Subject: small tracked forklift robot, as a kit

Hello,

We run robotics lessons in about 900 schools. The kits stay our property: we lend them out, and our own workshop repairs what comes back. We need 2,000 a year of a small tracked forklift robot that pupils build with hand tools, program, and drive from an infrared handset or a phone.

It works on classroom floors and short carpet, and crosses mats 5 mm thick. It picks up our training pallets: 80 mm deep, 100 mm clear between the runners, underside of the deck 30 mm above the floor, 0.3 kg loaded, with the weight in the middle. It must lift 60 mm in under 4 s, keep the load up when the power goes, and set it down on a solid step 45 mm high, stopping by itself at the step and at the bottom. On a level floor it must not tip with 0.45 kg on the fork. We want at least 0.25 m/s, turning on the spot with a load, and 2 hours on a charge.

It has to go into our storage box, 370 x 200 x 200 mm inside, and weigh under 2 kg. Pupils lean on things: 50 N down on either outer end of the lifting carriage, or 50 N backwards at the robot's highest point, must bend nothing.

It must join our present kits, which have 4.2 mm holes for M4 screws on an 8 mm grid, sensors on RJ11 leads and USB type B leads. Any battery needs a case to UL 94 V-0. Our technicians must be able to change a worn piece, down to a torn track, with hex keys and pliers.

We aim at 110 euros ex works, tooling spread over three years. You have machining, sheet metal, printing and assembly in house, and the usual suppliers of castings, mouldings, extrusions, rubber, springs, wire goods and electronics.

Regards

---

**What the pallet, the step and the pupils ask**

Positions run from the mast's front face (y, rearward) and the floor (z). The load sits at mid-prong, 80 mm ahead of the mast. Three cases size the robot: 0.45 kg at that point without tipping, a turn on the spot with 0.3 kg, and a 50 N hand.

**1. Two motors that crowd one axle**

Each track needs its own motor, so that it steers by speed difference. A 25 mm gearmotor with encoder and socket reaches 62 mm inward from its side plate. Two on one axle need 124 mm between the plates. That makes the robot about 199 mm wide, in a 200 mm box. I put them diagonally opposite instead, one at the front and one at the rear. The plates then stand 104 mm apart, and the width is 179 mm over the idler axles. But for the turn of one motor in its plate, both sides become the same assembly turned half round, so one drive plate serves both.

**2. Drive torque**

- Turning 2.05 kg, the heaviest robot with its load, at a friction of 1 over 128 mm of contact takes 2.05 x 9.81 x 128/4 = 644 N mm.
- Over the 154 mm between tracks and a 31.7 mm drive radius, that is 0.13 N m per track.
- The 75:1 motor gives 0.16 N m rated, and 0.25 N m at its driver's current limit.
- 97 rpm x 14 links x 14.2 mm gives 0.32 m/s.

The driven wheel hangs on the gearbox's own bush, 25 mm out from the motor face. An outer bearing would need a second plate outside the track. Each idler has two flanged ball bearings on a stub axle, which slides in a slot to tension the track.

**3. A track that can be mended**

A one-piece rubber belt has fewer pieces, but one tear scraps it. I use 32 moulded TPU links a side on 2.5 mm steel pins. A pin is tight in the 2.3 mm outer knuckles of one link and free in the next link's 2.7 mm knuckle, so it can be pushed out and one link changed. One wheel mould makes driven wheels and idlers, which serves the price.

**4. Rack and pinion for the lift**

A cord winch only pulls, so the empty fork would have to sink by its own 1.4 N against the slide's friction. An M4 screw needs 15/0.7 = 21 turns a second to lift 60 mm in 4 s. A nine-tooth, module 1 pinion needs about two turns in all, and at 42 rpm it lifts 20 mm/s.

The carriage slides on a 46 mm acetal block in the mast's greased T-slot. At the top, 34 mm of it is still engaged. There the load's moment of about 285 N mm presses with 8.4 N at each end. With a friction of 0.2, and the rack's pitch line 47 mm to the side, the push needed is (4.4 + 3.4)/(1 - 0.55) = 17 N. The motor gives 22 N rated. Two guide rods would have to be set parallel; the extruded slot has that from its die.

**5. Finding the floor and the step**

A switch on the fork beam points its lever at the floor and ends the downward travel. A second, under the mast, feels the step's face and stops the robot with the step's edge under the first lever. The first switch then ends the lowering there. The second module has its 12 mm jack on top: underneath, it would leave 2 mm of ground clearance. As built, 8.6 mm remains under the switch. The foot plate's two flanges reach forward beside it, 7 mm above the floor, as skids that keep it off the floor when the nose dips.

At the top, a standoff on the rack meets the lift plate, in a notch 2 mm deep. The driver holds the push to 23 N, and the controller stops on the rise in current. That saves a third switch.

**6. A deck that is also the counterweight**

The load stands 132 mm ahead of the front axle. The deck is 4 mm stainless and folds down behind the rear motor, about 0.38 kg. In aluminium it would be 0.25 kg lighter at 120 mm behind the front axle, which takes 30 kg mm from a restoring moment of about 1.6 x 52 = 83. The robot would then tip at 0.40 kg. In 3 mm stainless the moment would be 72, and a load at the prongs' very tips, 172 mm ahead, would tip it at 72/172 = 0.42 kg. A separate weight would be one more piece to buy and lose.

**7. Frame on the kit's grid**

Side and cross beams share one 24 x 8 mm 6063 section, sawn and drilled on the grid: four beams from one die. A bent 3 mm bracket joins the mast, lift motor and battery to the front cross beam.

**8. Power and control**

- Two 18650 cells, 2.5 Ah at 7.4 V, with a protection board, stand in a V-0 ABS case behind the mast.
- Both tracks at 0.5 A and 0.2 A for electronics give 2.5/1.2 = 2.1 h.
- The main board has four RJ11 ports, USB type B, and a power switch that cuts every drive.
- The lift driver and the Bluetooth radio plug in, keyed, and can be changed singly.
- The cover is clear, so that the infrared signal gets in.

**Making**

- Extruded, sawn and milled, 6063: side beams, cross beams, fork beam, mast. Prongs are sawn 6061 bar.
- Laser-cut 5052: drive plates, idler arms, lift plate; also bent: mast bracket, carriage plate, foot plate.
- Laser-cut and bent 304: deck, fork angle, rack angle.
- Turned: brass hubs and collars, stainless idler axles.
- Moulded: ABS wheels, battery shells and controller base; PC cover; TPU links; acetal rack and guide block; PA6 pinion.
- Placed and soldered: main, driver and two switch boards.
- Bought: gearmotors, bearings, cells, switches, connectors, radio, pins, inserts, screws. The wheel screws have a dry nylon patch, because liquid thread-locker cracks ABS.

**Leads**

The near motor's and the battery's leads pass through a 24 mm window in the bracket. The far motor's lead runs under the rear cross beam, the step switch's under the frame. The fork switch's lead arches past the battery's side and over the controller, with slack for the lift.

**Assembly and service**

1. Mast, foot plate and step switch to the bracket; bracket to the front cross beam; then side beams and rear cross beam.
2. Drive plates with motors and hubs, idler arms and axles.
3. Each track pinned round its wheels on the bench, then slid on as a whole.
4. Carriage built aside and slid down the mast.
5. Lift motor, pinion, push-on ring and the spacer behind the rack. The rack is then trued in its slots.
6. Battery; deck with controller; leads.

The battery case is welded shut, so the pack is changed whole, by two screws.

**Check against the brief**

- Box: met. 334 mm over prongs and tracks, plus a few for the lead behind; 179 wide; 174 high.
- Mass under 2 kg: met by estimate, 1.6 to 1.75 kg; to be weighed.
- Pallet: met. The prongs are 88 mm across and 80 mm free, and their top comes down to 26 mm or less at the floor.
- Lift 60 mm: met by calculation, 62 mm between hard stops in 3.1 s. At its middle setting the floor switch can end the travel up to 2 mm early, which leaves 60 mm; without the notch in the lift plate it would leave 58 mm. The push needed at the top is 17 N of the 22 N rated. A friction of 0.23 instead of 0.2 would make it (4.4 + 3.9)/(1 - 0.64) = 23 N, all that the driver allows, so lifting 0.3 kg to the top is to be tested. If it stalls, the mast must be 12 mm longer: with the whole block engaged, the 17 N becomes 12 N.
- Step of 45 mm: height met; raised runners clear 56 mm. Stopping at it: to be tested. The lever gives under 2 mm, so at the controller's 1.5 m/s² ramp the robot must creep up at less than 0.07 m/s.
- Load held without power: to be tested. It relies on friction in the 172:1 gearbox; if that slips, the motor needs a brake.
- No tipping at 0.45 kg: met by estimate at mid-prong, 83/132 = 0.63 kg; not shown at the very tips, 83/172 = 0.48 kg. That is less than a tenth to spare on an estimated 83, so it is to be tried with 0.45 kg hung at the tips, and the deck made heavier if it tips.
- Speed: met, 0.32 m/s. Turning: met by calculation; carpet to be tested.
- Two hours: not shown, to be tested. The 2.1 h leaves out the lift; at its 0.22 A limit throughout, 2.5/1.42 = 1.8 h remain. The share of lifting has to be settled, or larger cells chosen.
- Mats: driving on is met with the fork raised, with 2 mm left under the skids. Driving off forwards with 0.3 kg, the robot balances (83 - 40)/1.9 = 23 mm behind the front axle. Without skids it would pitch about 11° before the tracks land, and the step switch, 98 mm ahead of that point, would dip 98 x sin 11° = 19 mm, and has 13.6 mm. The skids touch the floor 96 mm ahead after a dip of 12 mm, at about 7°. The switch's front edge has then dipped 101 x 12/96 = 12.6 mm, which leaves 1 mm. After 30 mm more the tracks land, 53 x 12/126 = 5 mm down. How the skids slide off the mat, and whether they mark the floor, is to be tested. Reversing off keeps the nose up.
- 50 N at the top: to be tested. The bracket's tongue sees 98 MPa at its lower hole with the hand at the top edge, about half of yield; the battery case's bosses are unproven, and the lower one's strength has to be worked out for a pull of 50 x 30/40 = 38 N.
- 50 N on the carriage: to be tested. On the far end, with the rack holding, the fork angle's foot may see 3 x 4,750/(32 x 4) = 111 MPa in twist, close to yield. The angle must go to 3 mm sheet, which makes that 49 MPa; bending is still to be added.
- Kit grid, RJ11, USB: met. V-0 case: open until the ABS grade's rating covers 1 mm, the wall at the seam's step.
- Pupils: which pressed and melted-in pieces come ready fitted is to be settled. The phone has its Bluetooth module; the handset's infrared receiver isn't in the model yet.
- Repair: met, with the battery and the soldered boards changed whole.
- 110 euros: not costed; quotes are needed, with tooling spread over 6,000 robots. The shared beam section, wheel and drive plate, and the missing top switch, serve it.

Weak spots still open: a prong yields at about 35 N on its tip if the robot is held down, but comes off with two screws. If you want the 50 N there too, it must be thicker. The drive wheels and the pinion have no outer bearing, so gearbox wear needs watching, and the side load must be checked against the motor maker's limit.

design.py (build123d, millimetres) builds the pieces and their assembly, and ends with product, the parts list, where each made piece names the folder of its shop programs. Its other words: bodies: what moves as one, the first standing still; joins: how the copies of a body hold; joints: a tree, each at 0 in the pose drawn; holds_by: the pair that keeps a setting, or hand, or load; stops: copies that meet at the end of a range; couples: gears, screws, belts and cables; rolls: how it runs on the floor; cables: drawn only; order: each copy with the way it comes from, and how far; show: about six seconds of the product at work; along: threaded on before the wire is fixed; carries: the load of its use; yearly: how many are made in a year; spec: the ratings, loads, sizes and flows of such a product; drives: what moves each axis; tools: tool points with their payload. Part 1 of 3:

FILE: design.py
import math

from build123d import *


# x runs across to the near track, y rearward from the mast's face, z up from the floor.

# ---- the kit's standards
GRID = 8
KIT_HOLE = 4.2  # clears M4
M4, M3 = 4, 3
M3_HOLE = 3.2
THREAD_PITCH = {M3: 0.5, M4: 0.7}
BUTTON_HEAD = {M3: (5.7, 1.65, 2), M4: (7.6, 2.2, 2.5)}  # ISO 7380: diameter, height, key
NUT_AF, NUT_H = 7, 3.2  # ISO 4032 M4
LOCK_NUT_H = 5  # ISO 10511 M4
INSERT_D = 5  # M4 heat-set insert
BEAM_W, BEAM_T, BEAM_R = 24, 8, 0.8
GROOVE_W, GROOVE_DEEP = 4, 2.5  # along both broad faces of a beam
SHEET_T, SHEET_R = 2, 4  # aluminium sheet, and the radius of its corners
ANGLE_T = 2  # stainless sheet
DRAFT, LEAST_DRAFT = 1, 0.5
SHUT_OFF_DRAFT = 3  # of a wall with notches, in which the mould's halves shut on each other
WALL, ROOT_R = 2, 0.8  # of the mouldings, and their inside corners
PCB_T = 1.6

# ---- running gear: the near track is driven at its front wheel; the far one at its rear wheel
AXLE_Y, AXLE_Z, WHEELBASE = 52, 35, 128
TRACK_X, TRACK_W = 77, 24
WHEEL_D, WHEEL_W = 58, 12
WHEEL_TEETH, TOOTH_GAP_W, TOOTH_GAP_DEEP = 56, 2.3, 1.8  # every fourth gap drives a link's tooth
WHEEL_RIM, WHEEL_BOSS_D = 3.6, 24
WHEEL_BORE, WHEEL_SEAT_L, WHEEL_WAIST_D = 7.92, 2.6, 7.2  # two seats that grip 8 mm bearings
SPOKES, SPOKE_T, SPOKE_H = 8, 1.6, 10
WINDOW_D, WINDOW_R = 5, 19
WHEEL_X = TRACK_X - WHEEL_W / 2  # its inner face
LINKS_STRAIGHT, LINKS_ROUND = 9, 14  # in one run, and round a whole wheel
LINK_PITCH = WHEELBASE / LINKS_STRAIGHT
PIN_LINE_R = LINK_PITCH / (2 * math.sin(math.pi / LINKS_ROUND))
LINK_LINE_R = PIN_LINE_R * math.cos(math.pi / LINKS_ROUND)  # to the middle of a link that lies on a wheel
LINK_INSIDE, LINK_OUTSIDE, TREAD_TOP = LINK_LINE_R - WHEEL_D / 2, 1.8, AXLE_Z - PIN_LINE_R  # from the plane of its two pins
KNUCKLE_R, KNUCKLE_W, KNUCKLE_PLAY = 2.9, 11.6, 0.3
TREAD_L, TREAD_RING_D, TREAD_RING_BORE = 2.5, 7, 4
LINK_TOOTH_W, LINK_TOOTH_H = 2.1, 1.5
LUG_BASE, LUG_TIP, LUG_H, LUG_T, LUG_PLAY, LUG_LEAN = 7, 3.5, 4.5, 3, 0.4, 0.4
LUG_Y = WHEEL_W / 2 + LUG_PLAY + LUG_T / 2
TRACK_PIN_D, PIN_SEAT_D, PIN_BORE_D = 2.5, 2.3, 2.7  # tight in a link's two outer knuckles, free in the next link's middle one
HUB_D, HUB_L, FLANGE_D, FLANGE_T = 11, 6.5, 22, 4
PILOT_D, PILOT_L, HUB_SCREW_Z = 7.8, 2, 3.5
BEARING_BORE, BEARING_D, BEARING_W, BEARING_RING, BEARING_FLANGE_D, BEARING_FLANGE_T = 4, 8, 3, 5.4, 9.2, 0.6  # MF84ZZ
COLLAR_D, COLLAR_L, NOSE_L = 10, 5, 0.5
JOURNAL_D, JOURNAL_L = 3.99, 19
STUB_D, STUB_THREAD_L, STUB_RELIEF_D, STUB_RELIEF_L, STUB_AF, STUB_FLAT_L = 8, 9, 3, 1.5, 7, 6
BREAK = 0.3  # lead-in chamfer of turned pieces

# ---- gearmotors, 25 mm: 4 mm D shaft, 7 mm boss, two M3 holes 17 apart
MOTOR_D, CAN_D = 25, 24.4
LIFT_GEARS_L, LIFT_CAN_L = 25, 22
DRIVE_GEARS_L, DRIVE_CAN_L = 23, 31  # the long can
MOTOR_BOSS_D, MOTOR_BOSS_L, MOTOR_PILOT, MOTOR_HOLES, MOTOR_THREAD_L = 7, 2.5, 7.2, 17, 5
SHAFT_BORE, SHAFT_D, SHAFT_L, SHAFT_FLAT, SHAFT_FLAT_L = 4, 3.98, 24, 1.5, 19
ENCODER_GAP, ENCODER_SOCKET_R = 2, 13
FAR_MOTOR_TURN = -135  # its socket points forward and down, between the deck and the floor
EAR_R, EAR_AT = 4, 2 * GRID  # of the motors' plates

# ---- frame
CROSS_L, SIDE_L = 88, 96
MIDDLE_Y = AXLE_Y + WHEELBASE / 2
SIDE_X = CROSS_L / 2 + BEAM_T  # outer face of a side beam
FRAME_Z = AXLE_Z + GRID  # middle of the beams
FRAME_TOP = FRAME_Z + BEAM_W / 2
FRAME_ROWS = (FRAME_Z - GRID, FRAME_Z + GRID)
CROSS_Y = (MIDDLE_Y - 5 * GRID, MIDDLE_Y + 5 * GRID)
CORNER = CROSS_Y[0] - AXLE_Y  # from an axle to the nearest cross beam
END_THREAD_L, END_DRILL_L = 10.5, 13
EDGE_THREAD_L, EDGE_DRILL_L = 8, 10.5
DRIVE_PLATE_T, DRIVE_PLATE_FRONT, DRIVE_PLATE_REAR, DRIVE_PLATE_BELOW, DRIVE_PLATE_ABOVE = 3, 15, 48, 13, 26
PLATE_X = SIDE_X + DRIVE_PLATE_T
IDLER_ARM_W, IDLER_SLOT = 14, (-8, 4)  # the idler slides in the slot to tension the track
DECK_W, DECK_L, DECK_Y = 103, 72, 156
DECK_SCREW_Y, DECK_TONGUE_W, DECK_FRONT = (100, 116), 12, 94
DECK_T, DECK_R, TAIL_Y, TAIL_Z = 4, 4, 211, 27  # the steel deck folds down behind the rear motor: it is the forklift's heavy tail
DECK_GATE_HOLE = 8  # takes the sprue's stub under the controller's base

# ---- mast
MAST_Z, MAST_L, MAST_FIRST_HOLE = 18, 96, 12
SLOT_W, LIP_T, CHAMBER_W, CHAMBER_T = 4.4, 2.4, 9.6, 3.6  # a T-slot, its chamber
MAST_SCREW_Z = (62, 78)
FOOT_THREAD_L, TOP_THREAD_L = 8, 9.5
FOOT_FRONT, FOOT_REAR, FOOT_X = -7, 10, 17
SKID_FRONT, SKID_Z, SKID_RELIEF = -25, 7, 1.5  # the foot plate's flanges carry the nose off a mat: lower than the step switch, and behind its pressed lever
BRACKET_T, BRACKET_R = 3, 4  # sheet and inside radius of the bracket
BRACKET_FRONT, BRACKET_REAR, BRACKET_X = BEAM_T, CROSS_Y[0] - BEAM_T / 2, 38.5  # outer faces of the bent U
BRACKET_LOW, BRACKET_REAR_TOP = 50, 86
BRACKET_TAB, BRACKET_FOOT = (56, 84), (30, 56)  # heights of what lies on the mast and on the cross beam
BRACKET_HALF, BRACKET_SCREW_X = 30, 24  # the rear flange
TONGUE_W, TONGUE_ROOT, TONGUE_TOP = 28, 97, 152  # carries the battery
CABLE_WINDOW_W, CABLE_WINDOW_Z = 24, (58, 82)
INSIDE_FRONT, INSIDE_REAR = BRACKET_FRONT + BRACKET_T, BRACKET_REAR - BRACKET_T

# ---- lift
LIFT_RANGE = (-4, 58)
PINION_X, PINION_Z = 52, 91
MODULE, PRESSURE, BACKLASH = 1, 20, 0.15
PINION_TEETH, PINION_SHIFT, PINION_D, PINION_L = 9, 0.5, 11.5, 16
PINION_PLAY = 0.03  # a side: it slides on by hand to the end of the shaft's flat, which takes the torque
RING_D, RING_T, RING_H, RING_GRIP = 9, 0.25, 0.9, 0.04  # the push-on ring that keeps the pinion on, 3 ahead of the rack
DISC_D, ARM_L = 30, 39
ARM_COLUMNS = (-3 * GRID, -4 * GRID)  # from the motor's axis
RACK_X, RACK_Y, RACK_Z, RACK_L, RACK_W, RACK_T = 40, -10, 15, 88, 16, 6
RACK_POCKET_W, RACK_END_WALL, RACK_BOSS, RACK_SKIN = 10, 1.2, 6.4, 2.4  # cored from behind
RACK_SEAT_DEEP, RACK_SEAT_L, RACK_SEAT_PLAY = 1, 24, 0.15  # a recess holds it square to its angle
RACK_SET = 0.5  # slots in that angle set it so far each way to the pinion
RACK_GUIDE_D, RACK_GUIDE_L, RACK_PLAY = 8, 15, 0.1  # a spacer behind the rack's plain edge keeps it in mesh
STOP_L, STOP_NOTCH = 12, 2  # a notch in the lift plate's lower edge lets the top stop rise so much higher
SLIDE_PLAY = 0.15
BLOCK_Z, BLOCK_L, BLOCK_W, BLOCK_T = 22, 46, 18, 6
BLOCK_INSERT_L, BLOCK_HOLE_L, BLOCK_FLOOR = 4, 5, 2.2
BLOCK_FRONT = -SLIDE_PLAY - BLOCK_T
CARRIAGE_Z, CARRIAGE_LEFT, CARRIAGE_RIGHT, CARRIAGE_BACK = 57, -8, 22, 5
CARRIAGE_FRONT = BLOCK_FRONT - SHEET_T
CARRIAGE_SCREWS = [(x, z) for z in (CARRIAGE_Z - GRID, CARRIAGE_Z) for x in (-GRID / 2, GRID / 2)]

# ---- fork
FORK_L, FORK_T, FORK_Y, FORK_Z = 96, 10, -28, 33
FORK_TOP, FORK_UNDER = FORK_Z + FORK_T / 2, FORK_Z - FORK_T / 2
NOTCH_DEEP = 7
PRONG_X, PRONG_W, PRONG_T, PRONG_L = 40, 8, 4, 104
FORK_ANGLE_W, FORK_ANGLE_TOE, FORK_ANGLE_STEP, FORK_ANGLE_TOP, FORK_ANGLE_ROW = 32, -26, 48, 61, 44.5
RACK_ANGLE_W, RACK_FOOT_W, ANGLE_CORNER = 9, 12, 2

# ---- battery: two 18650 cells
CELL_D, CELL_L, CELL_X, CELL_CAP_D = 18.4, 65, 9.6, 6.6  # over their sleeves; cradles keep them 0.8 apart
CELL_RING_D, CELL_RING_BORE, CELL_RING_T = 17.6, 8, 0.3  # covers the can's rim round the plus cap
PACK_W, PACK_T, PACK_L, PACK_R, PACK_Z = 42, 23, 84, 6, 90
PACK_BOSS_D, PACK_BOSS_H, PACK_BOSS_Y = 11, 7, (14, 54)
PACK_INSERT_D, PACK_INSERT_L, PACK_THREAD_L = 6, 7, 5.6  # blind: too long a screw ends on brass, short of the cells
PACK_Y = INSIDE_REAR - PACK_BOSS_H - PACK_T / 2
PACK_LIP, PACK_RIB_T, PACK_DIMPLE_D = 1, 1.2, 5
GUARD_Y, GUARD_W, GUARD_D, GUARD_T, GUARD_PLAY, CELLS_Y, STRIP_T, TAB_W = 9, 36, 14, 1, 0.2, 13, 0.2, 6
TAP_W, TAP_OUT = 3, 5.5  # the centre tap runs down the groove between the cells, so far from their axes' plane
LEAD_D, GROMMET_D, GROMMET_FLANGE_D = 3.2, 6, 9

# ---- controller
CASE_W, CASE_L, CASE_R, BASE_H, COVER_ARCH = 96, 68, 4, 8, 20
CASE_Z = FRAME_TOP + DECK_T
BOARD_W, BOARD_L, BOARD_Z, BOARD_R = 90, 62, 7, 2
POSTS = [(x, y) for x in (-20, 20) for y in (-12, 12)]
POST_L, POST_AF, POST_BOSS_D = 25, 5.5, 7
COVER_H = BOARD_Z + PCB_T + POST_L + WALL - BASE_H
MOUTH_X, MOUTH_Y = BOARD_W / 2 + 1.5, BOARD_L / 2 + 1.5

# Sockets: width, depth, height, then the legs (x, y, hole) from the middle of the mouth, which faces +y.
RJ11 = (12.4, 13.4, 12, [(-1.53, -8.5, 0.9), (-0.51, -11.04, 0.9), (0.51, -8.5, 0.9), (1.53, -11.04, 0.9), (-6, -6.2, 2.3), (6, -6.2, 2.3)])  # 6P4C modular jack
USB_B = (12, 16.5, 11, [(-1.25, -15, 0.92), (1.25, -15, 0.92), (1.25, -13, 0.92), (-1.25, -13, 0.92), (-6.02, -10.29, 2.33), (6.02, -10.29, 2.33)])  # USB type B
DC_JACK = (9, 14.4, 11, [(0, -13.7, 1.6), (0, -7.7, 1.6), (-4.7, -10.7, 1.6)])  # barrel 5.5 x 2.1
PH6 = (13.9, 7.6, 4.8, [(5 - 2 * k, -6.25, 0.75) for k in range(6)])  # JST PH, 2 mm
PH2 = (5.9, 7.6, 4.8, [(1 - 2 * k, -6.25, 0.75) for k in range(2)])
POWER_SWITCH = (12.7, 6.9, 6.6, [(4.7 * k, -5.4, 1.5) for k in (-1, 0, 1)])
RJ11_AXIS, DC_AXIS, PLUG_IN, SWITCH_THROW = 6, 6.5, 8, 4
CONTACT_GRIP = 0.04  # a plug is so much thicker than its socket is wide
HEADER_PITCH, HEADER_HOLE, HEADER_SOCKET_H, HEADER_BAR, HEADER_PIN, CONTACT_W = 2.54, 1, 8.5, 2.5, 0.64, 1.3
# Their places on the main board: x, y and the turn of the mouth from +y
SENSOR_PORTS = [(-17, -MOUTH_Y, 180), (-16, MOUTH_Y, 0), (0, MOUTH_Y, 0), (16, MOUTH_Y, 0)]
DRIVE_PORTS = [(15, -MOUTH_Y, 180), (-33, -MOUTH_Y, 180)]
LIFT_PORT, SUPPLY_PORT = (36, -MOUTH_Y, 180), (-1, -MOUTH_Y, 180)
USB_PORT, SWITCH_PLACE = (-33, MOUTH_Y, 0), (-MOUTH_X, -6, 90)
DRIVER_AT, DRIVER_W, DRIVER_L, DRIVER_ROW = (33, 0), 16, 20, 2.5 * HEADER_PITCH
RADIO_AT, RADIO_W, RADIO_L = (-12, 4), 16, 27
BUZZER_AT, SOUND_SLOTS, SOUND_SLOT_W, SOUND_SLOT_H, SOUND_SLOT_PITCH = (33, 21), 3, 2.5, 8, 5  # the slots lie behind it, in the cover's rear wall
# The modules' strips: their places, and the key, a place with no pin whose socket is plugged, so that a module goes in one way only
LOGIC_STRIP, POWER_STRIP, RADIO_STRIP = (5, 2), (4, None), (6, 5)

# ---- limit switch modules
LIMIT_W, LIMIT_L, LIMIT_HOLES = 24, 50, (25, 33)
LIMIT_SET = 1.5  # the first pair are slots: the switching point is set so far each way
LIMIT_PORT, LIMIT_SWITCH_PLACE = (0, LIMIT_L + 2.5, 0), (0, -3, 180)
SHELF_L, SHELF_HOLE = 45, 27  # the module under the mast has its switch below the board, and its jack above it
SHELF_PORT = (0, SHELF_L + 2.5, 0)
MICROSWITCH = (12.8, 6.5, 5.8, [(5.08 * k, -8.5, 1.2) for k in (-1, 0, 1)])  # from the lever's hinge: COM, NO, NC
LEVER_HINGE, LEVER_L, LEVER_W, LEVER_SLOPE, LEVER_SWING = (-5.4, 0.3), 10.8, 3.2, 12.5, 10.5

UP = (Align.CENTER, Align.CENTER, Align.MIN)
DOWN = (Align.CENTER, Align.CENTER, Align.MAX)


def slab(x0, x1, y0, y1):
    """A rectangle between these edges."""
    return Pos((x0 + x1) / 2, (y0 + y1) / 2) * Rectangle(x1 - x0, y1 - y0, mode=Mode.PRIVATE)


def taper(height, angle=DRAFT):
    return height * math.tan(math.radians(angle))


def seat(place):
    return Location((place[0], place[1], PCB_T), (0, 0, place[2]))


def back_seat(place):
    """The same place on the board's other face."""
    return Pos(place[0], place[1]) * Rot(0, 180, 0) * Rot(0, 0, place[2])


def leg_holes(kind, place, face=seat):
    """(x, y, diameter) of the holes that a socket needs in its board."""
    return [(*tuple((face(place) * Pos(x, y)).position)[:2], d) for x, y, d in kind[3]]


def header_holes(x, y, strip):
    places, key = strip
    return [(x, y + ((places - 1) / 2 - k) * HEADER_PITCH, HEADER_HOLE) for k in range(places) if k != key]


# ======================================================================== beams


def beam_section(thick=BEAM_T):
    with BuildSketch() as section:
        RectangleRounded(BEAM_W, thick, BEAM_R)
        with Locations((0, thick / 2), (0, -thick / 2)):
            Rectangle(GROOVE_W, 2 * GROOVE_DEEP, mode=Mode.SUBTRACT)
    return section.sketch


def columns(count, pitch=2 * GRID):
    return [(k - (count - 1) / 2) * pitch for k in range(count)]


def blind_thread(thread_l, drill_l):
    """An M4 hole that enters at the origin and runs to -z."""
    core = (M4 - THREAD_PITCH[M4]) / 2
    with BuildPart() as hole:
        Cylinder(M4 / 2, thread_l, align=DOWN)
        Cylinder(core, drill_l, align=DOWN)
    return hole.part


SIDE_COLUMNS, CROSS_COLUMNS, FORK_COLUMNS = columns(6), columns(4), columns(6)
SIDE_THREADS = [y - MIDDLE_Y for y in DECK_SCREW_Y]


def make_side_beam():
    section, thread = beam_section(), blind_thread(EDGE_THREAD_L, EDGE_DRILL_L)
    with BuildPart() as beam:
        with BuildSketch(Plane.YZ):
            add(section)
        extrude(amount=SIDE_L / 2, both=True)
        with Locations(*[(x, y) for x in SIDE_COLUMNS for y in (-GRID, GRID)]):
            Cylinder(KIT_HOLE / 2, BEAM_T, mode=Mode.SUBTRACT)
        with Locations(*[Plane((x, BEAM_W / 2, 0), z_dir=(0, 1, 0)) for x in SIDE_THREADS]):
            add(thread, mode=Mode.SUBTRACT)
    return beam.part


def make_cross_beam():
    section, thread = beam_section(), blind_thread(END_THREAD_L, END_DRILL_L)
    with BuildPart() as beam:
        with BuildSketch(Plane.YZ):
            add(section)
        extrude(amount=CROSS_L / 2, both=True)
        with Locations(*[(x, y) for x in CROSS_COLUMNS for y in (-GRID, GRID)]):
            Cylinder(KIT_HOLE / 2, BEAM_T, mode=Mode.SUBTRACT)
        with Locations(*[Plane((s * CROSS_L / 2, y, 0), z_dir=(s, 0, 0)) for s in (-1, 1) for y in (-GRID, GRID)]):
            add(thread, mode=Mode.SUBTRACT)
    return beam.part


def make_fork_beam():
    section, thread = beam_section(FORK_T), blind_thread(GRID, GRID)
    with BuildPart() as beam:
        with BuildSketch(Plane.YZ):
            add(section)
        extrude(amount=FORK_L / 2, both=True)
        with Locations(*[(x, y) for x in FORK_COLUMNS for y in (-GRID, GRID)]):
            Cylinder(KIT_HOLE / 2, FORK_T, mode=Mode.SUBTRACT)
        with BuildSketch(Plane.XY.offset(FORK_T / 2)):  # notches open the front row of holes
            for x in FORK_COLUMNS:
                add(slab(x - KIT_HOLE / 2, x + KIT_HOLE / 2, -BEAM_W / 2, -GRID))
        extrude(amount=-NOTCH_DEEP, mode=Mode.SUBTRACT)
        with Locations(*[Plane((s * FORK_L / 2, y, 0), z_dir=(s, 0, 0)) for s in (-1, 1) for y in (-GRID, GRID)]):
            add(thread, mode=Mode.SUBTRACT)
    return beam.part


PRONG_HOLES = columns(PRONG_L // GRID, GRID)


def make_prong():
    with BuildPart() as prong:
        with BuildSketch():
            SlotOverall(PRONG_L, PRONG_W)
            with Locations(*[(x, 0) for x in PRONG_HOLES]):
                Circle(KIT_HOLE / 2, mode=Mode.SUBTRACT)
        extrude(amount=PRONG_T)
    return prong.part


MAST_ROWS = range(MAST_FIRST_HOLE, MAST_L, GRID)
MAST_TAPPED = [z - MAST_Z for z in MAST_SCREW_Z]


def mast_section():
    with BuildSketch() as section:
        with Locations((0, BEAM_T / 2)):
            RectangleRounded(BEAM_W, BEAM_T, BEAM_R)
        add(slab(-SLOT_W / 2, SLOT_W / 2, 0, LIP_T), mode=Mode.SUBTRACT)
        add(slab(-CHAMBER_W / 2, CHAMBER_W / 2, LIP_T, LIP_T + CHAMBER_T), mode=Mode.SUBTRACT)
    return section.sketch


def make_mast():
    section, foot, top = mast_section(), blind_thread(FOOT_THREAD_L, MAST_FIRST_HOLE), blind_thread(TOP_THREAD_L, MAST_FIRST_HOLE)
    with BuildPart() as mast:
        extrude(section, amount=MAST_L)
        with BuildSketch(Plane.XZ):
            for z in MAST_ROWS:
                with Locations((-GRID, z), (GRID, z)):
                    Circle((M4 if z in MAST_TAPPED else KIT_HOLE) / 2)
        extrude(amount=-BEAM_T, mode=Mode.SUBTRACT)
        with Locations(*[Plane((x, BEAM_T / 2, 0), z_dir=(0, 0, -1)) for x in (-GRID, GRID)]):
            add(foot, mode=Mode.SUBTRACT)
        with Locations(*[(x, BEAM_T / 2, MAST_L) for x in (-GRID, GRID)]):
            add(top, mode=Mode.SUBTRACT)
    return mast.part


# ======================================================================== flat and bent sheet

DRIVE_PLATE_SCREWS = [(CORNER + k * 2 * GRID, z - AXLE_Z) for k in (0, 1) for z in FRAME_ROWS]
IDLER_ARM_SCREWS = [(-CORNER - k * 2 * GRID, 0) for k in (0, 1)]


def make_drive_plate():
    with BuildPart() as plate:
        with BuildSketch() as outline:
            add(slab(-DRIVE_PLATE_FRONT, DRIVE_PLATE_REAR, -DRIVE_PLATE_BELOW, DRIVE_PLATE_ABOVE))
            fillet(outline.vertices(), SHEET_R)
            with Locations((-EAR_AT, 0)):
                Circle(EAR_R + 1)
                Circle(M3_HOLE / 2, mode=Mode.SUBTRACT)
            Circle(MOTOR_PILOT / 2, mode=Mode.SUBTRACT)
            for turn in (0, FAR_MOTOR_TURN):
                with PolarLocations(MOTOR_HOLES / 2, 2, turn):
                    Circle(M3_HOLE / 2, mode=Mode.SUBTRACT)
            with Locations(*DRIVE_PLATE_SCREWS, (-GRID, 2 * GRID), (GRID, 2 * GRID)):
                Circle(KIT_HOLE / 2, mode=Mode.SUBTRACT)
        extrude(amount=DRIVE_PLATE_T)
    return plate.part


def make_idler_arm():
    with BuildPart() as arm:
        with BuildSketch():
            SlotCenterPoint(((IDLER_ARM_SCREWS[-1][0] + IDLER_SLOT[1]) / 2, 0), (IDLER_SLOT[1], 0), IDLER_ARM_W)
            SlotCenterPoint((sum(IDLER_SLOT) / 2, 0), (IDLER_SLOT[1], 0), KIT_HOLE, mode=Mode.SUBTRACT)
            with Locations(*IDLER_ARM_SCREWS):
                Circle(KIT_HOLE / 2, mode=Mode.SUBTRACT)
        extrude(amount=DRIVE_PLATE_T)
    return arm.part


ARM_HOLES = [(x, y) for x in ARM_COLUMNS for y in (-GRID, 0, GRID)]


def make_lift_plate():
    with BuildPart() as plate:
        with BuildSketch() as outline:
            add(slab(-ARM_L, 0, -BEAM_W / 2, BEAM_W / 2))
            fillet(outline.vertices().group_by(Axis.X)[0], SHEET_R)
            Circle(DISC_D / 2)
            SlotCenterToCenter(2 * EAR_AT, 2 * EAR_R, rotation=90)
            fillet([v for v in outline.vertices() if abs(math.hypot(v.X, v.Y) - DISC_D / 2) < 0.01], 1)
            Circle(MOTOR_PILOT / 2, mode=Mode.SUBTRACT)
            with PolarLocations(MOTOR_HOLES / 2, 8):
                Circle(M3_HOLE / 2, mode=Mode.SUBTRACT)
            with GridLocations(0, 2 * EAR_AT, 1, 2):
                Circle(M3_HOLE / 2, mode=Mode.SUBTRACT)
            with Locations(*ARM_HOLES):
                Circle(KIT_HOLE / 2, mode=Mode.SUBTRACT)
            with Locations((RACK_X - PINION_X, STOP_NOTCH - BEAM_W / 2)):  # for the top stop
                RectangleRounded(10, 10, 1, align=(Align.CENTER, Align.MAX), mode=Mode.SUBTRACT)
        extrude(amount=SHEET_T)
    return plate.part


def foot_skid():
    """One flange of the foot plate, in y and z."""
    low, high = SKID_Z - MAST_Z + SHEET_T, -SHEET_T - SKID_RELIEF
    with BuildSketch() as skid:
        Polygon((SKID_FRONT, low), (FOOT_REAR, low), (FOOT_REAR, -SHEET_T), (FOOT_FRONT, -SHEET_T), (FOOT_FRONT, high), (SKID_FRONT, high), align=None)
        round_corners(skid, [(SKID_FRONT, low), (FOOT_REAR, low)], SHEET_R)
        round_corners(skid, [(FOOT_FRONT, high), (SKID_FRONT, high)], 1)
    return skid.sketch


def make_foot_plate():
    bend_x, skid = FOOT_X - 2 * SHEET_T, foot_skid()
    bends = [bent_corner((s * bend_x, -SHEET_T), SHEET_T, (s, 1)) for s in (1, -1)]
    with BuildPart() as plate:
        with BuildSketch():
            add(slab(-bend_x, bend_x, FOOT_FRONT, FOOT_REAR))
            with Locations((-GRID, BEAM_T / 2), (GRID, BEAM_T / 2)):
                Circle(KIT_HOLE / 2, mode=Mode.SUBTRACT)
        extrude(amount=SHEET_T)
        for bend in bends:
            with BuildSketch(Plane.XZ.offset(-FOOT_REAR)):
                add(bend)
            extrude(amount=FOOT_REAR - FOOT_FRONT)
        for x in (FOOT_X - SHEET_T, -FOOT_X):
            with BuildSketch(Plane.YZ.offset(x)):
                add(skid)
            extrude(amount=SHEET_T)
    return plate.part


def bent_corner(centre, t, toward, r=None):
    """The section of a square bend, whose inside radius is r or one thickness; toward: the signs of its quadrant."""
    outside = (r or t) + t
    with BuildSketch() as corner:
        with Locations(centre):
            Circle(outside)
            Circle(outside - t, mode=Mode.SUBTRACT)
        with Locations((centre[0] + toward[0] * outside / 2, centre[1] + toward[1] * outside / 2)):
            Rectangle(outside, outside, mode=Mode.INTERSECT)
    return corner.sketch


def round_corners(sketch, points, radius):
    fillet([v for v in sketch.vertices() if any(math.hypot(v.X - x, v.Y - y) < 0.01 for x, y in points)], radius)


DECK_SCREWS = [(s * (SIDE_X - BEAM_T / 2), y - DECK_Y) for s in (1, -1) for y in DECK_SCREW_Y]
DECK_BEND = (TAIL_Y - DECK_Y - DECK_T - DECK_R, -DECK_R)  # its centre, in y and z from the deck's underside


def deck_top():
    front, inner = DECK_FRONT - DECK_Y, DECK_W / 2 - DECK_TONGUE_W
    with BuildSketch() as top:
        add(slab(-DECK_W / 2, DECK_W / 2, front, DECK_BEND[0]))
        add(slab(-inner, inner, front, -DECK_L / 2), mode=Mode.SUBTRACT)  # leads come up between the tongues
        fillet([v for v in top.vertices() if v.Y < 0], SHEET_R)
        with Locations(*DECK_SCREWS):
            Circle(KIT_HOLE / 2, mode=Mode.SUBTRACT)
        with GridLocations(2 * GRID, 6 * GRID, 6, 2):  # for other builds of the kit
            Circle(KIT_HOLE / 2, mode=Mode.SUBTRACT)
        with Locations(*POSTS):
            Circle(M3_HOLE / 2, mode=Mode.SUBTRACT)
        Circle(DECK_GATE_HOLE / 2, mode=Mode.SUBTRACT)
    return top.sketch


def deck_tail():
    """In x and z."""
    with BuildSketch() as tail:
        add(slab(-DECK_W / 2, DECK_W / 2, TAIL_Z - FRAME_TOP, DECK_BEND[1]))
        fillet(tail.vertices().group_by(Axis.Y)[0], SHEET_R)
        with Locations(*[(x, FRAME_ROWS[0] - FRAME_TOP) for x in columns(6)]):
            Circle(KIT_HOLE / 2, mode=Mode.SUBTRACT)
    return tail.sketch


def make_deck():
    top, tail, bend = deck_top(), deck_tail(), bent_corner(DECK_BEND, DECK_T, (1, 1), DECK_R)
    with BuildPart() as deck:
        extrude(top, amount=DECK_T)
        with BuildSketch(Plane.YZ):
            add(bend)
        extrude(amount=DECK_W / 2, both=True)
        with BuildSketch(Plane.XZ.offset(DECK_Y - TAIL_Y)):
            add(tail)
        extrude(amount=DECK_T)
    return deck.part


BRACKET_BEND = BRACKET_T + BRACKET_R
BRACKET_BEND_X = BRACKET_X - BRACKET_BEND
BRACKET_WEB = (BRACKET_FRONT + BRACKET_BEND, BRACKET_REAR - BRACKET_BEND)
BRACKET_TOP = PINION_Z + BEAM_W / 2
RACK_GUIDE_X = PINION_X + ARM_COLUMNS[0]
LIFT_PLATE_SCREWS = [(RACK_GUIDE_X, PINION_Z + y) for y in (-GRID, GRID)]
BRACKET_DRILLED = [*LIFT_PLATE_SCREWS, (RACK_GUIDE_X, PINION_Z)]
MAST_SCREWS = [(x, z) for x in (-GRID, GRID) for z in MAST_SCREW_Z]
BRACKET_SCREWS = [(BRACKET_SCREW_X, FRAME_ROWS[1]), *[(-BRACKET_SCREW_X, z) for z in FRAME_ROWS], (-GRID, FRAME_ROWS[0])]  # the near motor lies before the other lower holes


def bracket_front():
    """The mast bracket's front flange, in x and z, before the holes next to the bend are drilled."""
    left, step = -BEAM_W / 2 - ANGLE_CORNER, PINION_X - ARM_L
    corners = [(step, BRACKET_TOP), (step, BRACKET_TAB[1]), (left, BRACKET_TAB[1]), (left, BRACKET_TAB[0]), (step, BRACKET_TAB[0]), (step, BRACKET_LOW)]
    with BuildSketch() as flange:
        Polygon((BRACKET_BEND_X, BRACKET_LOW), (BRACKET_BEND_X, BRACKET_TOP), *corners, align=None)
        round_corners(flange, corners[:1], SHEET_R)
        round_corners(flange, corners[1:], ANGLE_CORNER)
        with Locations(*MAST_SCREWS):
            Circle(KIT_HOLE / 2, mode=Mode.SUBTRACT)
    return flange.sketch


def bracket_rear():
    """Its rear flange, with the battery's tongue and the window for leads and screwdriver, before the hole next to the bend is drilled."""
    half = TONGUE_W / 2
    corners = [(half, TONGUE_ROOT), (half, TONGUE_TOP), (-half, TONGUE_TOP), (-half, TONGUE_ROOT), (-BRACKET_HALF, BRACKET_REAR_TOP), (-BRACKET_HALF, BRACKET_FOOT[0]), (BRACKET_HALF, BRACKET_FOOT[0])]
    with BuildSketch() as flange:
        Polygon((BRACKET_BEND_X, BRACKET_LOW), (BRACKET_BEND_X, BRACKET_REAR_TOP), *corners, (BRACKET_HALF, BRACKET_LOW), align=None)
        round_corners(flange, corners, SHEET_R)
        round_corners(flange, [(BRACKET_HALF, BRACKET_LOW)], 1)
        with Locations((0, sum(CABLE_WINDOW_Z) / 2)):
            RectangleRounded(CABLE_WINDOW_W, CABLE_WINDOW_Z[1] - CABLE_WINDOW_Z[0], SHEET_R, mode=Mode.SUBTRACT)
        with Locations(*BRACKET_SCREWS[1:], *[(0, PACK_Z + y) for y in PACK_BOSS_Y]):
            Circle(KIT_HOLE / 2, mode=Mode.SUBTRACT)
    return flange.sketch


def bracket_web():
    """Its web, in y and z."""
    front, rear = BRACKET_WEB
    with BuildSketch() as web:
        Polygon((front, BRACKET_LOW), (rear, BRACKET_LOW), (rear, BRACKET_REAR_TOP), (rear - GRID, BRACKET_REAR_TOP), (front + GRID, BRACKET_TOP), (front, BRACKET_TOP), align=None)
    return web.sketch


def make_mast_bracket():
    front, rear, web = bracket_front(), bracket_rear(), bracket_web()
    bends = [(bent_corner((BRACKET_BEND_X, y), BRACKET_T, (1, s), BRACKET_R), top) for y, s, top in zip(BRACKET_WEB, (-1, 1), (BRACKET_TOP, BRACKET_REAR_TOP))]
    with BuildPart() as bracket:
        with BuildSketch(Plane.YZ.offset(BRACKET_X - BRACKET_T)):
            add(web)
        extrude(amount=BRACKET_T)
        for bend, top in bends:
            with BuildSketch(Plane.XY.offset(BRACKET_LOW)):
                add(bend)
            extrude(amount=top - BRACKET_LOW)
        for flange, y, drilled in ((front, INSIDE_FRONT, BRACKET_DRILLED), (rear, BRACKET_REAR, BRACKET_SCREWS[:1])):
            with BuildSketch(Plane.XZ.offset(-y)):
                add(flange)
                with Locations(*drilled):
                    Circle(KIT_HOLE / 2, mode=Mode.SUBTRACT)
            extrude(amount=BRACKET_T)
    return bracket.part


CARRIAGE_BEND = (CARRIAGE_RIGHT - 2 * SHEET_T, CARRIAGE_FRONT + 2 * SHEET_T)


def carriage_face():
    with BuildSketch() as face:
        add(slab(CARRIAGE_LEFT, CARRIAGE_BEND[0], -BEAM_W / 2, BEAM_W / 2))
        fillet(face.vertices().group_by(Axis.X)[0], 1)
        with Locations((GRID / 2, 0)):
            with GridLocations(GRID, GRID, 3, 3):
                Circle(KIT_HOLE / 2, mode=Mode.SUBTRACT)
    return face.sketch


def carriage_cheek():
    with BuildSketch() as cheek:
        add(slab(CARRIAGE_BEND[1], CARRIAGE_BACK, -BEAM_W / 2, BEAM_W / 2))
        fillet(cheek.vertices().group_by(Axis.X)[-1], 1)
    return cheek.sketch


def make_carriage_plate():
    face, cheek, bend = carriage_face(), carriage_cheek(), bent_corner(CARRIAGE_BEND, SHEET_T, (1, -1))
    with BuildPart() as plate:
        extrude(bend, amount=BEAM_W / 2, both=True)
        with BuildSketch(Plane.XZ.offset(-BLOCK_FRONT)):
            add(face)
        extrude(amount=SHEET_T)
        with BuildSketch(Plane.YZ.offset(CARRIAGE_RIGHT - SHEET_T)):
            add(cheek)
        extrude(amount=SHEET_T)
    return plate.part


FORK_ANGLE_BEND = (CARRIAGE_FRONT - 2 * ANGLE_T, FORK_TOP + 2 * ANGLE_T)
FORK_ANGLE_DRILLED = [(x, FORK_ANGLE_ROW) for x in (-GRID, 0, GRID)]


def fork_angle_leg():
    half = FORK_ANGLE_W / 2
    corners = [(half, FORK_ANGLE_STEP), (GRID, FORK_ANGLE_STEP), (GRID, FORK_ANGLE_TOP), (-half, FORK_ANGLE_TOP)]
    with BuildSketch() as leg:
        Polygon((-half, FORK_ANGLE_BEND[1]), (half, FORK_ANGLE_BEND[1]), *corners, align=None)
        round_corners(leg, corners, ANGLE_CORNER)
        with Locations(*CARRIAGE_SCREWS, (-1.5 * GRID, CARRIAGE_Z)):
            Circle(KIT_HOLE / 2, mode=Mode.SUBTRACT)
    return leg.sketch


def fork_angle_foot():
    with BuildSketch() as foot:
        add(slab(-FORK_ANGLE_W / 2, FORK_ANGLE_W / 2, FORK_ANGLE_TOE, FORK_ANGLE_BEND[0]))
        fillet(foot.vertices().group_by(Axis.Y)[0], ANGLE_CORNER)
        with Locations((-GRID, FORK_Y + GRID), (GRID, FORK_Y + GRID)):
            Circle(KIT_HOLE / 2, mode=Mode.SUBTRACT)
    return foot.sketch


def make_fork_angle():
    leg, foot, bend = fork_angle_leg(), fork_angle_foot(), bent_corner(FORK_ANGLE_BEND, ANGLE_T, (1, -1))
    with BuildPart() as angle:
        with BuildSketch(Plane.YZ):
            add(bend)
        extrude(amount=FORK_ANGLE_W / 2, both=True)
        with BuildSketch(Plane.XY.offset(FORK_TOP)):
            add(foot)
        extrude(amount=ANGLE_T)
        with BuildSketch(Plane.XZ.offset(-CARRIAGE_FRONT)):
            add(leg)
            with Locations(*FORK_ANGLE_DRILLED):
                Circle(KIT_HOLE / 2, mode=Mode.SUBTRACT)
        extrude(amount=ANGLE_T)
    return angle.part


RACK_SEAT_Y = RACK_Y + RACK_SEAT_DEEP
RACK_ANGLE_BEND = (RACK_SEAT_Y - 2 * ANGLE_T, FORK_TOP - ANGLE_T)
RACK_SCREW_Z = (RACK_Z + GRID / 2, RACK_Z + 1.5 * GRID)


def rack_angle_foot():
    with BuildSketch() as foot:
        add(slab(-RACK_FOOT_W / 2, RACK_FOOT_W / 2, FORK_Y - BEAM_W / 2, RACK_ANGLE_BEND[0]))
        fillet(foot.vertices().group_by(Axis.Y)[0], ANGLE_CORNER)
        chamfer(foot.vertices().group_by(Axis.Y)[-1], (RACK_FOOT_W - RACK_ANGLE_W) / 2)
        with Locations((0, FORK_Y - GRID), (0, FORK_Y + GRID)):
            SlotCenterToCenter(2 * RACK_SET, KIT_HOLE, mode=Mode.SUBTRACT)
    return foot.sketch


def rack_angle_leg():
    with BuildSketch() as leg:
        add(slab(-RACK_ANGLE_W / 2, RACK_ANGLE_W / 2, RACK_Z, RACK_ANGLE_BEND[1]))
        fillet(leg.vertices().group_by(Axis.Y)[0], ANGLE_CORNER)
        with Locations(*[(0, z) for z in RACK_SCREW_Z]):
            Circle(KIT_HOLE / 2, mode=Mode.SUBTRACT)
    return leg.sketch


def make_rack_angle():
    leg, foot, bend = rack_angle_leg(), rack_angle_foot(), bent_corner(RACK_ANGLE_BEND, ANGLE_T, (1, 1))
    with BuildPart() as angle:
        with BuildSketch(Plane.YZ):
            add(bend)
        extrude(amount=RACK_ANGLE_W / 2, both=True)
        with BuildSketch(Plane.XY.offset(FORK_TOP)):
            add(foot)
        extrude(amount=ANGLE_T)
        with BuildSketch(Plane.XZ.offset(-RACK_SEAT_Y)):
            add(leg)
        extrude(amount=ANGLE_T)
    return angle.part


# ======================================================================== turned pieces


def make_hub():
    flange_top = HUB_L + FLANGE_T
    with BuildPart() as hub:
        with BuildSketch(Plane.XZ):
            Polygon((SHAFT_BORE / 2, 0), (HUB_D / 2, 0), (HUB_D / 2, HUB_L), (FLANGE_D / 2, HUB_L), (FLANGE_D / 2, flange_top), (PILOT_D / 2, flange_top),
                    (PILOT_D / 2, flange_top + PILOT_L), (SHAFT_BORE / 2, flange_top + PILOT_L), align=None)
        revolve(axis=Axis.Z)
        rims = hub.edges().filter_by(GeomType.CIRCLE)
        chamfer([e for e in rims.group_by(Axis.Z)[0] + rims.group_by(Axis.Z)[-1]] + list(rims.group_by(SortBy.RADIUS)[-1]), BREAK)
        with Locations((GRID, 0, HUB_L), (-GRID, 0, HUB_L)):
            Cylinder(M4 / 2, FLANGE_T, align=UP, mode=Mode.SUBTRACT)
        with Locations(Plane((0, 0, HUB_SCREW_Z), z_dir=(0, 1, 0))):
            Cylinder(M3 / 2, HUB_D, align=UP, mode=Mode.SUBTRACT)
    return hub.part


STUB_BODY_L = WHEEL_X - BEARING_FLANGE_T - NOSE_L - PLATE_X


def make_idler_axle():
    shoulder = STUB_BODY_L + NOSE_L
    with BuildPart() as axle:
        with BuildSketch(Plane.XZ):
            Polygon((0, -STUB_THREAD_L), (M4 / 2 - 0.5, -STUB_THREAD_L), (M4 / 2, 0.5 - STUB_THREAD_L), (M4 / 2, -STUB_RELIEF_L), (STUB_RELIEF_D / 2, -STUB_RELIEF_L), (STUB_RELIEF_D / 2, 0),
                    (STUB_D / 2, 0), (STUB_D / 2, STUB_BODY_L), (BEARING_RING / 2, STUB_BODY_L), (BEARING_RING / 2, shoulder), (JOURNAL_D / 2, shoulder),
                    (JOURNAL_D / 2, shoulder + JOURNAL_L - BREAK), (JOURNAL_D / 2 - BREAK, shoulder + JOURNAL_L), (0, shoulder + JOURNAL_L), align=None)
        revolve(axis=Axis.Z)
        with Locations(*[(0, s * (STUB_AF + STUB_D) / 2, 0) for s in (-1, 1)]):  # spanner flats
            Box(STUB_D, STUB_D, STUB_FLAT_L, align=UP, mode=Mode.SUBTRACT)
    return axle.part


COLLAR_SCREW_Z = NOSE_L + COLLAR_L / 2


def make_collar():
    with BuildPart() as collar:
        Cylinder(BEARING_RING / 2, NOSE_L, align=UP)  # bears on a bearing's inner ring only
        with Locations((0, 0, NOSE_L)):
            Cylinder(COLLAR_D / 2, COLLAR_L, align=UP)
        chamfer(collar.edges().filter_by(GeomType.CIRCLE).group_by(SortBy.RADIUS)[-1], BREAK)
        Cylinder(SHAFT_BORE / 2, NOSE_L + COLLAR_L, align=UP, mode=Mode.SUBTRACT)
        with Locations(Plane((0, 0, COLLAR_SCREW_Z), z_dir=(0, 1, 0))):
            Cylinder(M3 / 2, COLLAR_D, align=UP, mode=Mode.SUBTRACT)
    return collar.part


# ======================================================================== mouldings


def make_wheel():
    lean, rim_r = taper(WHEEL_W, LEAST_DRAFT), WHEEL_D / 2 - WHEEL_RIM
    with BuildPart() as wheel:
        with BuildSketch(Plane.XZ) as profile:  # boss, web and rim
            Polygon((WHEEL_BORE / 2, 0), (WHEEL_D / 2, 0), (WHEEL_D / 2 - lean, WHEEL_W), (rim_r + 2 * lean, WHEEL_W), (rim_r, WALL), (WHEEL_BOSS_D / 2 + 2 * lean, WALL),
                    (WHEEL_BOSS_D / 2, WHEEL_W), (WHEEL_BORE / 2, WHEEL_W), (WHEEL_BORE / 2, WHEEL_W - WHEEL_SEAT_L), (WHEEL_WAIST_D / 2 + lean, WHEEL_W - WHEEL_SEAT_L),
                    (WHEEL_WAIST_D / 2, WHEEL_SEAT_L), (WHEEL_BORE / 2, WHEEL_SEAT_L), align=None)
            fillet(profile.vertices().group_by(Axis.Y)[1], ROOT_R)
        revolve(axis=Axis.Z)
        seats = wheel.edges().filter_by(GeomType.CIRCLE).filter_by(lambda rim: abs(rim.radius - WHEEL_BORE / 2) < 0.01).sort_by(Axis.Z)
        chamfer([seats[0], seats[-1]], BREAK)
        with BuildSketch():
            with PolarLocations((rim_r + WHEEL_BOSS_D / 2) / 2, SPOKES):
                Rectangle(rim_r - WHEEL_BOSS_D / 2 + 1.5, SPOKE_T)
        extrude(amount=SPOKE_H, taper=DRAFT)
        with BuildSketch():
            with PolarLocations(WHEEL_D / 2, WHEEL_TEETH):
                Polygon(*[(x, s * (TOOTH_GAP_W / 2 + taper(x, PRESSURE))) for x, s in ((BREAK, -1), (BREAK, 1), (-TOOTH_GAP_DEEP, 1), (-TOOTH_GAP_DEEP, -1))], align=None)
        extrude(amount=WHEEL_W, taper=-LEAST_DRAFT, mode=Mode.SUBTRACT)
        with PolarLocations(GRID, 8):
            Cone(KIT_HOLE / 2, KIT_HOLE / 2 + lean, WHEEL_W, align=UP, mode=Mode.SUBTRACT)
        with PolarLocations(WINDOW_R, SPOKES, 180 / SPOKES):
            Cylinder(WINDOW_D / 2, WALL, align=UP, mode=Mode.SUBTRACT)
    return wheel.part


def link_places():
    """Each link of a track whose wheels turn about z, at the origin and at x = WHEELBASE."""
    run = [Pos((k + 0.5) * LINK_PITCH, PIN_LINE_R) for k in range(LINKS_STRAIGHT)]
    turn = [Pos(WHEELBASE, 0) * Rot(0, 0, -360 * (k + 0.5) / LINKS_ROUND) * Pos(0, LINK_LINE_R) for k in range(LINKS_ROUND // 2)]
    return [half * place * Rot(-90, 0, 0) for half in (Pos(0, 0), Location((WHEELBASE, 0, 0), (0, 0, 180))) for place in run + turn]


def make_track_link():
    """Its pins lie along y in the plane z = 0, and its tread faces +z."""
    pin_x, fork = LINK_PITCH / 2, KNUCKLE_W / 2 + KNUCKLE_PLAY
    end = pin_x - KNUCKLE_R - KNUCKLE_PLAY
    with BuildPart() as link:
        with BuildSketch(Plane.XZ):  # the plate and its two outer knuckles
            add(slab(-end, pin_x, -LINK_INSIDE, LINK_OUTSIDE))
            with Locations((pin_x, 0)):
                Circle(KNUCKLE_R)
        extrude(amount=TRACK_W / 2, both=True)
        with BuildSketch():
            add(slab(end, LINK_PITCH, -fork, fork))
        extrude(amount=LINK_PITCH, both=True, mode=Mode.SUBTRACT)
        with BuildSketch(Plane.XZ):  # the middle knuckle, and the tooth that the wheel drives
            add(slab(-pin_x, 0, -LINK_INSIDE, LINK_OUTSIDE))
            with Locations((-pin_x, 0)):
                Circle(KNUCKLE_R)
            with Locations((0, -LINK_INSIDE)):
                Trapezoid(LINK_TOOTH_W, LINK_TOOTH_H, 90 - PRESSURE, rotation=180, align=(Align.CENTER, Align.MIN))
        extrude(amount=KNUCKLE_W / 2, both=True)
        with BuildSketch(Plane.XY.offset(LINK_OUTSIDE)):  # the tread
            Rectangle(TREAD_L, TRACK_W)
            Circle(TREAD_RING_D / 2)
            Circle(TREAD_RING_BORE / 2, mode=Mode.SUBTRACT)
        extrude(amount=TREAD_TOP - LINK_OUTSIDE)
        for y in (-LUG_Y, LUG_Y):  # the lugs that straddle the wheel
            with BuildSketch(Plane((0, y, -LINK_INSIDE))):
                RectangleRounded(LUG_BASE, LUG_T, 0.5)
            with BuildSketch(Plane((0, y, -LINK_INSIDE - LUG_H))):
                RectangleRounded(LUG_TIP, LUG_T - 2 * LUG_LEAN, 0.5)
            loft()
        for x, d in ((pin_x, PIN_SEAT_D), (-pin_x, PIN_BORE_D)):
            with Locations(Plane((x, 0, 0), z_dir=(0, 1, 0))):
                Cylinder(d / 2, TRACK_W, mode=Mode.SUBTRACT)
        chamfer(link.edges().filter_by(GeomType.CIRCLE).filter_by(lambda rim: abs(rim.radius - PIN_SEAT_D / 2) < 0.01 and abs(rim.arc_center.Y) > fork + 1), BREAK)
    return link.part


def make_pinion():
    pitch_r = MODULE * PINION_TEETH / 2
    base_r, root_r = pitch_r * math.cos(math.radians(PRESSURE)), pitch_r + MODULE * (PINION_SHIFT - 1.25)
    involute = lambda a: math.tan(a) - a
    thick = MODULE * (math.pi / 2 + 2 * PINION_SHIFT * math.tan(math.radians(PRESSURE))) - BACKLASH
    half = lambda r: thick / (2 * pitch_r) + involute(math.radians(PRESSURE)) - involute(math.acos(min(base_r / r, 1)))
    point = lambda r, s: (r * math.cos(half(r)), s * r * math.sin(half(r)))
    radii = [base_r + (PINION_D / 2 - base_r) * (k / 6) ** 2 for k in range(7)]
    with BuildSketch() as tooth:
        with BuildLine():
            for s in (1, -1):
                Line(point(root_r - 0.5, s), point(base_r, s))
                Spline(*[point(r, s) for r in radii])
            ThreePointArc(point(PINION_D / 2, 1), (PINION_D / 2, 0), point(PINION_D / 2, -1))
            Line(point(root_r - 0.5, 1), point(root_r - 0.5, -1))
        make_face()
    with BuildPart() as pinion:
        with BuildSketch() as teeth:
            Circle(root_r)
            with PolarLocations(0, PINION_TEETH):
                add(tooth.sketch)
            fillet([v for v in teeth.vertices() if abs(math.hypot(v.X, v.Y) - root_r) < 0.01], 0.3 * MODULE)
        extrude(amount=PINION_L)
        with BuildSketch():  # for the motor's D shaft
            Circle(SHAFT_D / 2 + PINION_PLAY)
            add(slab(-SHAFT_D, SHAFT_D, SHAFT_FLAT + PINION_PLAY, SHAFT_D), mode=Mode.SUBTRACT)
        extrude(amount=PINION_L, mode=Mode.SUBTRACT)
        chamfer(pinion.faces().sort_by(Axis.Z)[0].inner_wires()[0].edges(), BREAK)
    return pinion.part


def make_rack():
    pitch, tip = math.pi * MODULE, RACK_W / 2
    root, flank = tip - 2.25 * MODULE, math.tan(math.radians(PRESSURE))
    gaps = [PINION_Z - RACK_Z + k * pitch for k in range(-23, 4)]
    with BuildPart() as rack:
        with BuildSketch() as outline:
            add(slab(RACK_PLAY - tip, tip, 0, RACK_L))
            fillet(outline.vertices().group_by(Axis.X)[0], ANGLE_CORNER)
            with Locations(*[(0, y) for y in gaps]):
                Polygon((root, 1.25 * MODULE * flank - pitch / 4), (tip, -MODULE * flank - pitch / 4), (tip, MODULE * flank + pitch / 4), (root, pitch / 4 - 1.25 * MODULE * flank), align=None, mode=Mode.SUBTRACT)
            with Locations(*[(0, RACK_L / 2 + y) for y in columns(RACK_L // GRID, GRID)]):
                Circle(KIT_HOLE / 2, mode=Mode.SUBTRACT)
        extrude(amount=RACK_T)
        with BuildSketch() as pocket:
            add(slab(WALL - tip, WALL - tip + RACK_POCKET_W, RACK_END_WALL, RACK_L - RACK_END_WALL))
            for z in RACK_SCREW_Z:  # solid where the screws clamp it
                add(slab(-RACK_BOSS / 2, tip, z - RACK_Z - RACK_BOSS / 2, z - RACK_Z + RACK_BOSS / 2), mode=Mode.SUBTRACT)
            fillet(pocket.vertices(), 0.5)
        extrude(amount=RACK_T - RACK_SKIN, taper=DRAFT, mode=Mode.SUBTRACT)
        with Locations((0, 0, RACK_T)):
            Box(RACK_ANGLE_W + RACK_SEAT_PLAY, RACK_SEAT_L, RACK_SEAT_DEEP, align=(Align.CENTER, Align.MIN, Align.MAX), mode=Mode.SUBTRACT)
    return rack.part


BLOCK_INSERTS = [(x, z - BLOCK_Z) for x, z in CARRIAGE_SCREWS]
BLOCK_NECK = (SLOT_W - 2 * SLIDE_PLAY, LIP_T + 2 * SLIDE_PLAY)
BLOCK_HEAD = (GRID, CHAMBER_T - 0.6)  # it passes between the screw heads on the mast's top


def make_guide_block():
    """z = 0 is the face that slides on the mast; the T runs to -z."""
    low, high = BLOCK_INSERTS[0][1], BLOCK_INSERTS[-1][1]
    with BuildPart() as block:
        with BuildSketch():
            with Locations((0, BLOCK_L / 2)):
                RectangleRounded(BLOCK_W, BLOCK_L, 1)
        extrude(amount=BLOCK_T, taper=DRAFT)
        with BuildSketch():
            add(slab(-BLOCK_NECK[0] / 2, BLOCK_NECK[0] / 2, 0, BLOCK_L))
        extrude(amount=-BLOCK_NECK[1])
        with BuildSketch(Plane.XY.offset(-BLOCK_NECK[1])) as head:
            add(slab(-BLOCK_HEAD[0] / 2, BLOCK_HEAD[0] / 2, 0, BLOCK_L))
            chamfer(head.vertices(), 0.8)
        extrude(amount=-BLOCK_HEAD[1])
        with BuildSketch(Plane.XY.offset(BLOCK_T)) as pockets:
            for y0, y1 in ((WALL, low / 2 - 2), (low / 2 - 0.5, low - INSERT_D / 2 - WALL), (high + INSERT_D / 2 + WALL, BLOCK_L - WALL)):
                add(slab(WALL - BLOCK_W / 2, BLOCK_W / 2 - WALL, y0, y1))
            fillet(pockets.vertices(), 1)
            with Locations((0, (low + high) / 2)):
                Circle(1.4)
                with GridLocations(BLOCK_W - 2 * WALL - 0.6, 0, 2, 1):
                    Circle(0.9)
        extrude(amount=BLOCK_FLOOR - BLOCK_T, taper=DRAFT, mode=Mode.SUBTRACT)
        with Locations(*[(x, y, BLOCK_T) for x, y in BLOCK_INSERTS]):
            Cylinder(INSERT_D / 2, BLOCK_HOLE_L, align=DOWN, mode=Mode.SUBTRACT)
    return block.part

def pack_form(inset=0):
    """Half of the battery case, solid: y runs up its length, z out from the seam."""
    with BuildPart() as form:
        with BuildSketch():
            add(slab(inset - PACK_W / 2, PACK_W / 2 - inset, inset, PACK_L - inset))
        extrude(amount=PACK_T / 2 - inset, taper=DRAFT)
        fillet(form.edges().filter_by(Axis.Y).group_by(Axis.Z)[-1], PACK_R - inset)
        ends = form.faces().sort_by(Axis.Y)
        fillet([e for face in (ends[0], ends[-1]) for e in face.edges() if e.center().Z > 0.1], 0.5 if inset else 1.5)
    return form.part


def pack_shell(cradle_z):
    """What the two shells share: wall, cradles that reach between the cells to cradle_z, ribs that hold them at both ends, a slot for the protection board, the lead's notch."""
    outer, room, depth = pack_form(), pack_form(WALL), PACK_T / 2 - WALL / 2
    cells_top = CELLS_Y + CELL_L + STRIP_T
    with BuildPart() as ribs:
        with BuildSketch(Plane.XY.offset(depth)):
            for y in (CELLS_Y + 10, cells_top - 10):
                with Locations((0, y)):
                    Rectangle(PACK_W - 2 * WALL - 8, PACK_RIB_T)
        extrude(amount=cradle_z - depth, taper=DRAFT)
        with Locations(*[Plane((x, 0, 0), z_dir=(0, 1, 0)) for x in (-CELL_X, CELL_X)]):
            Cylinder(CELL_D / 2, PACK_L, align=UP, mode=Mode.SUBTRACT)
        with BuildSketch(Plane.XY.offset(depth)):
            for y0, y1 in ((WALL / 2, CELLS_Y), (cells_top, PACK_L - WALL / 2)):
                for x in (-CELL_X, CELL_X):
                    add(slab(x - PACK_RIB_T / 2, x + PACK_RIB_T / 2, y0, y1))
        extrude(amount=TAB_W / 2 + 0.5 - depth, taper=LEAST_DRAFT)
        with BuildSketch(Plane.XY.offset((GUARD_D + GUARD_PLAY) / 2)):
            add(slab(-GUARD_W / 2, GUARD_W / 2, GUARD_Y, GUARD_Y + GUARD_T + GUARD_PLAY / 2))
        extrude(amount=-GUARD_D / 2, taper=-LEAST_DRAFT, mode=Mode.SUBTRACT)
    with BuildPart() as shell:
        add(outer)
        add(room, mode=Mode.SUBTRACT)
        add(ribs.part)
        with Locations(Plane((0, -1, 0), z_dir=(0, 1, 0))):
            Cylinder(GROMMET_D / 2, WALL + 2, align=UP, mode=Mode.SUBTRACT)
        with Locations(Plane((0, PACK_L - 0.6, 0), z_dir=(0, 1, 0))):
            Cylinder(PACK_DIMPLE_D / 2, 1, align=UP, mode=Mode.SUBTRACT)
    return shell.part


def pack_lip(play):
    """The step that locates the shells along both long seams."""
    with BuildSketch() as lip:
        with Locations(*[(s * (PACK_W / 2 - WALL), PACK_L / 2) for s in (-1, 1)]):
            Rectangle(2 * (PACK_LIP - play), PACK_L - 2 * (WALL + 1 + play))
        Rectangle(PACK_W - 2 * WALL, 2 * PACK_L, mode=Mode.SUBTRACT if play else Mode.PRIVATE)
    return lip.sketch


def make_battery_front():
    shell, lip = pack_shell(TAP_OUT + 0.5), pack_lip(0.05)
    with BuildPart() as front:
        add(shell)
        extrude(lip, amount=-PACK_LIP)
    return front.part


def make_battery_rear():
    shell, lip, top, deep = pack_shell(2), pack_lip(0), PACK_T / 2 + PACK_BOSS_H, PACK_INSERT_L + 0.5
    with BuildPart() as rear:
        add(shell)
        extrude(lip, amount=PACK_LIP, mode=Mode.SUBTRACT)
        with Locations(*[(0, y, top) for y in PACK_BOSS_Y]):
            Cone(PACK_BOSS_D / 2 + taper(PACK_BOSS_H), PACK_BOSS_D / 2, PACK_BOSS_H, align=DOWN)
            Cone(PACK_INSERT_D / 2 - taper(deep, LEAST_DRAFT), PACK_INSERT_D / 2, deep, align=DOWN, mode=Mode.SUBTRACT)
    return rear.part


def base_form():
    with BuildPart() as form:
        with BuildSketch(Plane.XY.offset(BASE_H)):
            RectangleRounded(CASE_W, CASE_L, CASE_R)
        extrude(amount=-BASE_H, taper=DRAFT)
        fillet(form.edges().group_by(Axis.Z)[0], WALL + ROOT_R)
    return form.part


def make_controller_base():
    form = base_form()
    with BuildPart() as base:
        add(form)
        with BuildSketch(Plane.XY.offset(BASE_H)):
            RectangleRounded(CASE_W - 2 * WALL, CASE_L - 2 * WALL, CASE_R - WALL)
        extrude(amount=WALL - BASE_H, taper=DRAFT, mode=Mode.SUBTRACT)
        fillet(base.faces().filter_by(Plane.XY).sort_by(Axis.Z)[1].edges(), ROOT_R)
        with Locations(*[(x, y, WALL) for x, y in POSTS]):
            Cone(POST_BOSS_D / 2 + taper(BOARD_Z - WALL), POST_BOSS_D / 2, BOARD_Z - WALL, align=UP)
        with BuildSketch(Plane.XY.offset(WALL)):  # ribs under the board's corners
            with GridLocations(BOARD_W - 4, BOARD_L - 4, 2, 2):
                Rectangle(7, 1.4)
        extrude(amount=BOARD_Z - WALL, taper=DRAFT)
        with Locations(*POSTS):
            Cone(M3_HOLE / 2, M3_HOLE / 2 + taper(BOARD_Z), BOARD_Z, align=UP, mode=Mode.SUBTRACT)
    return base.part
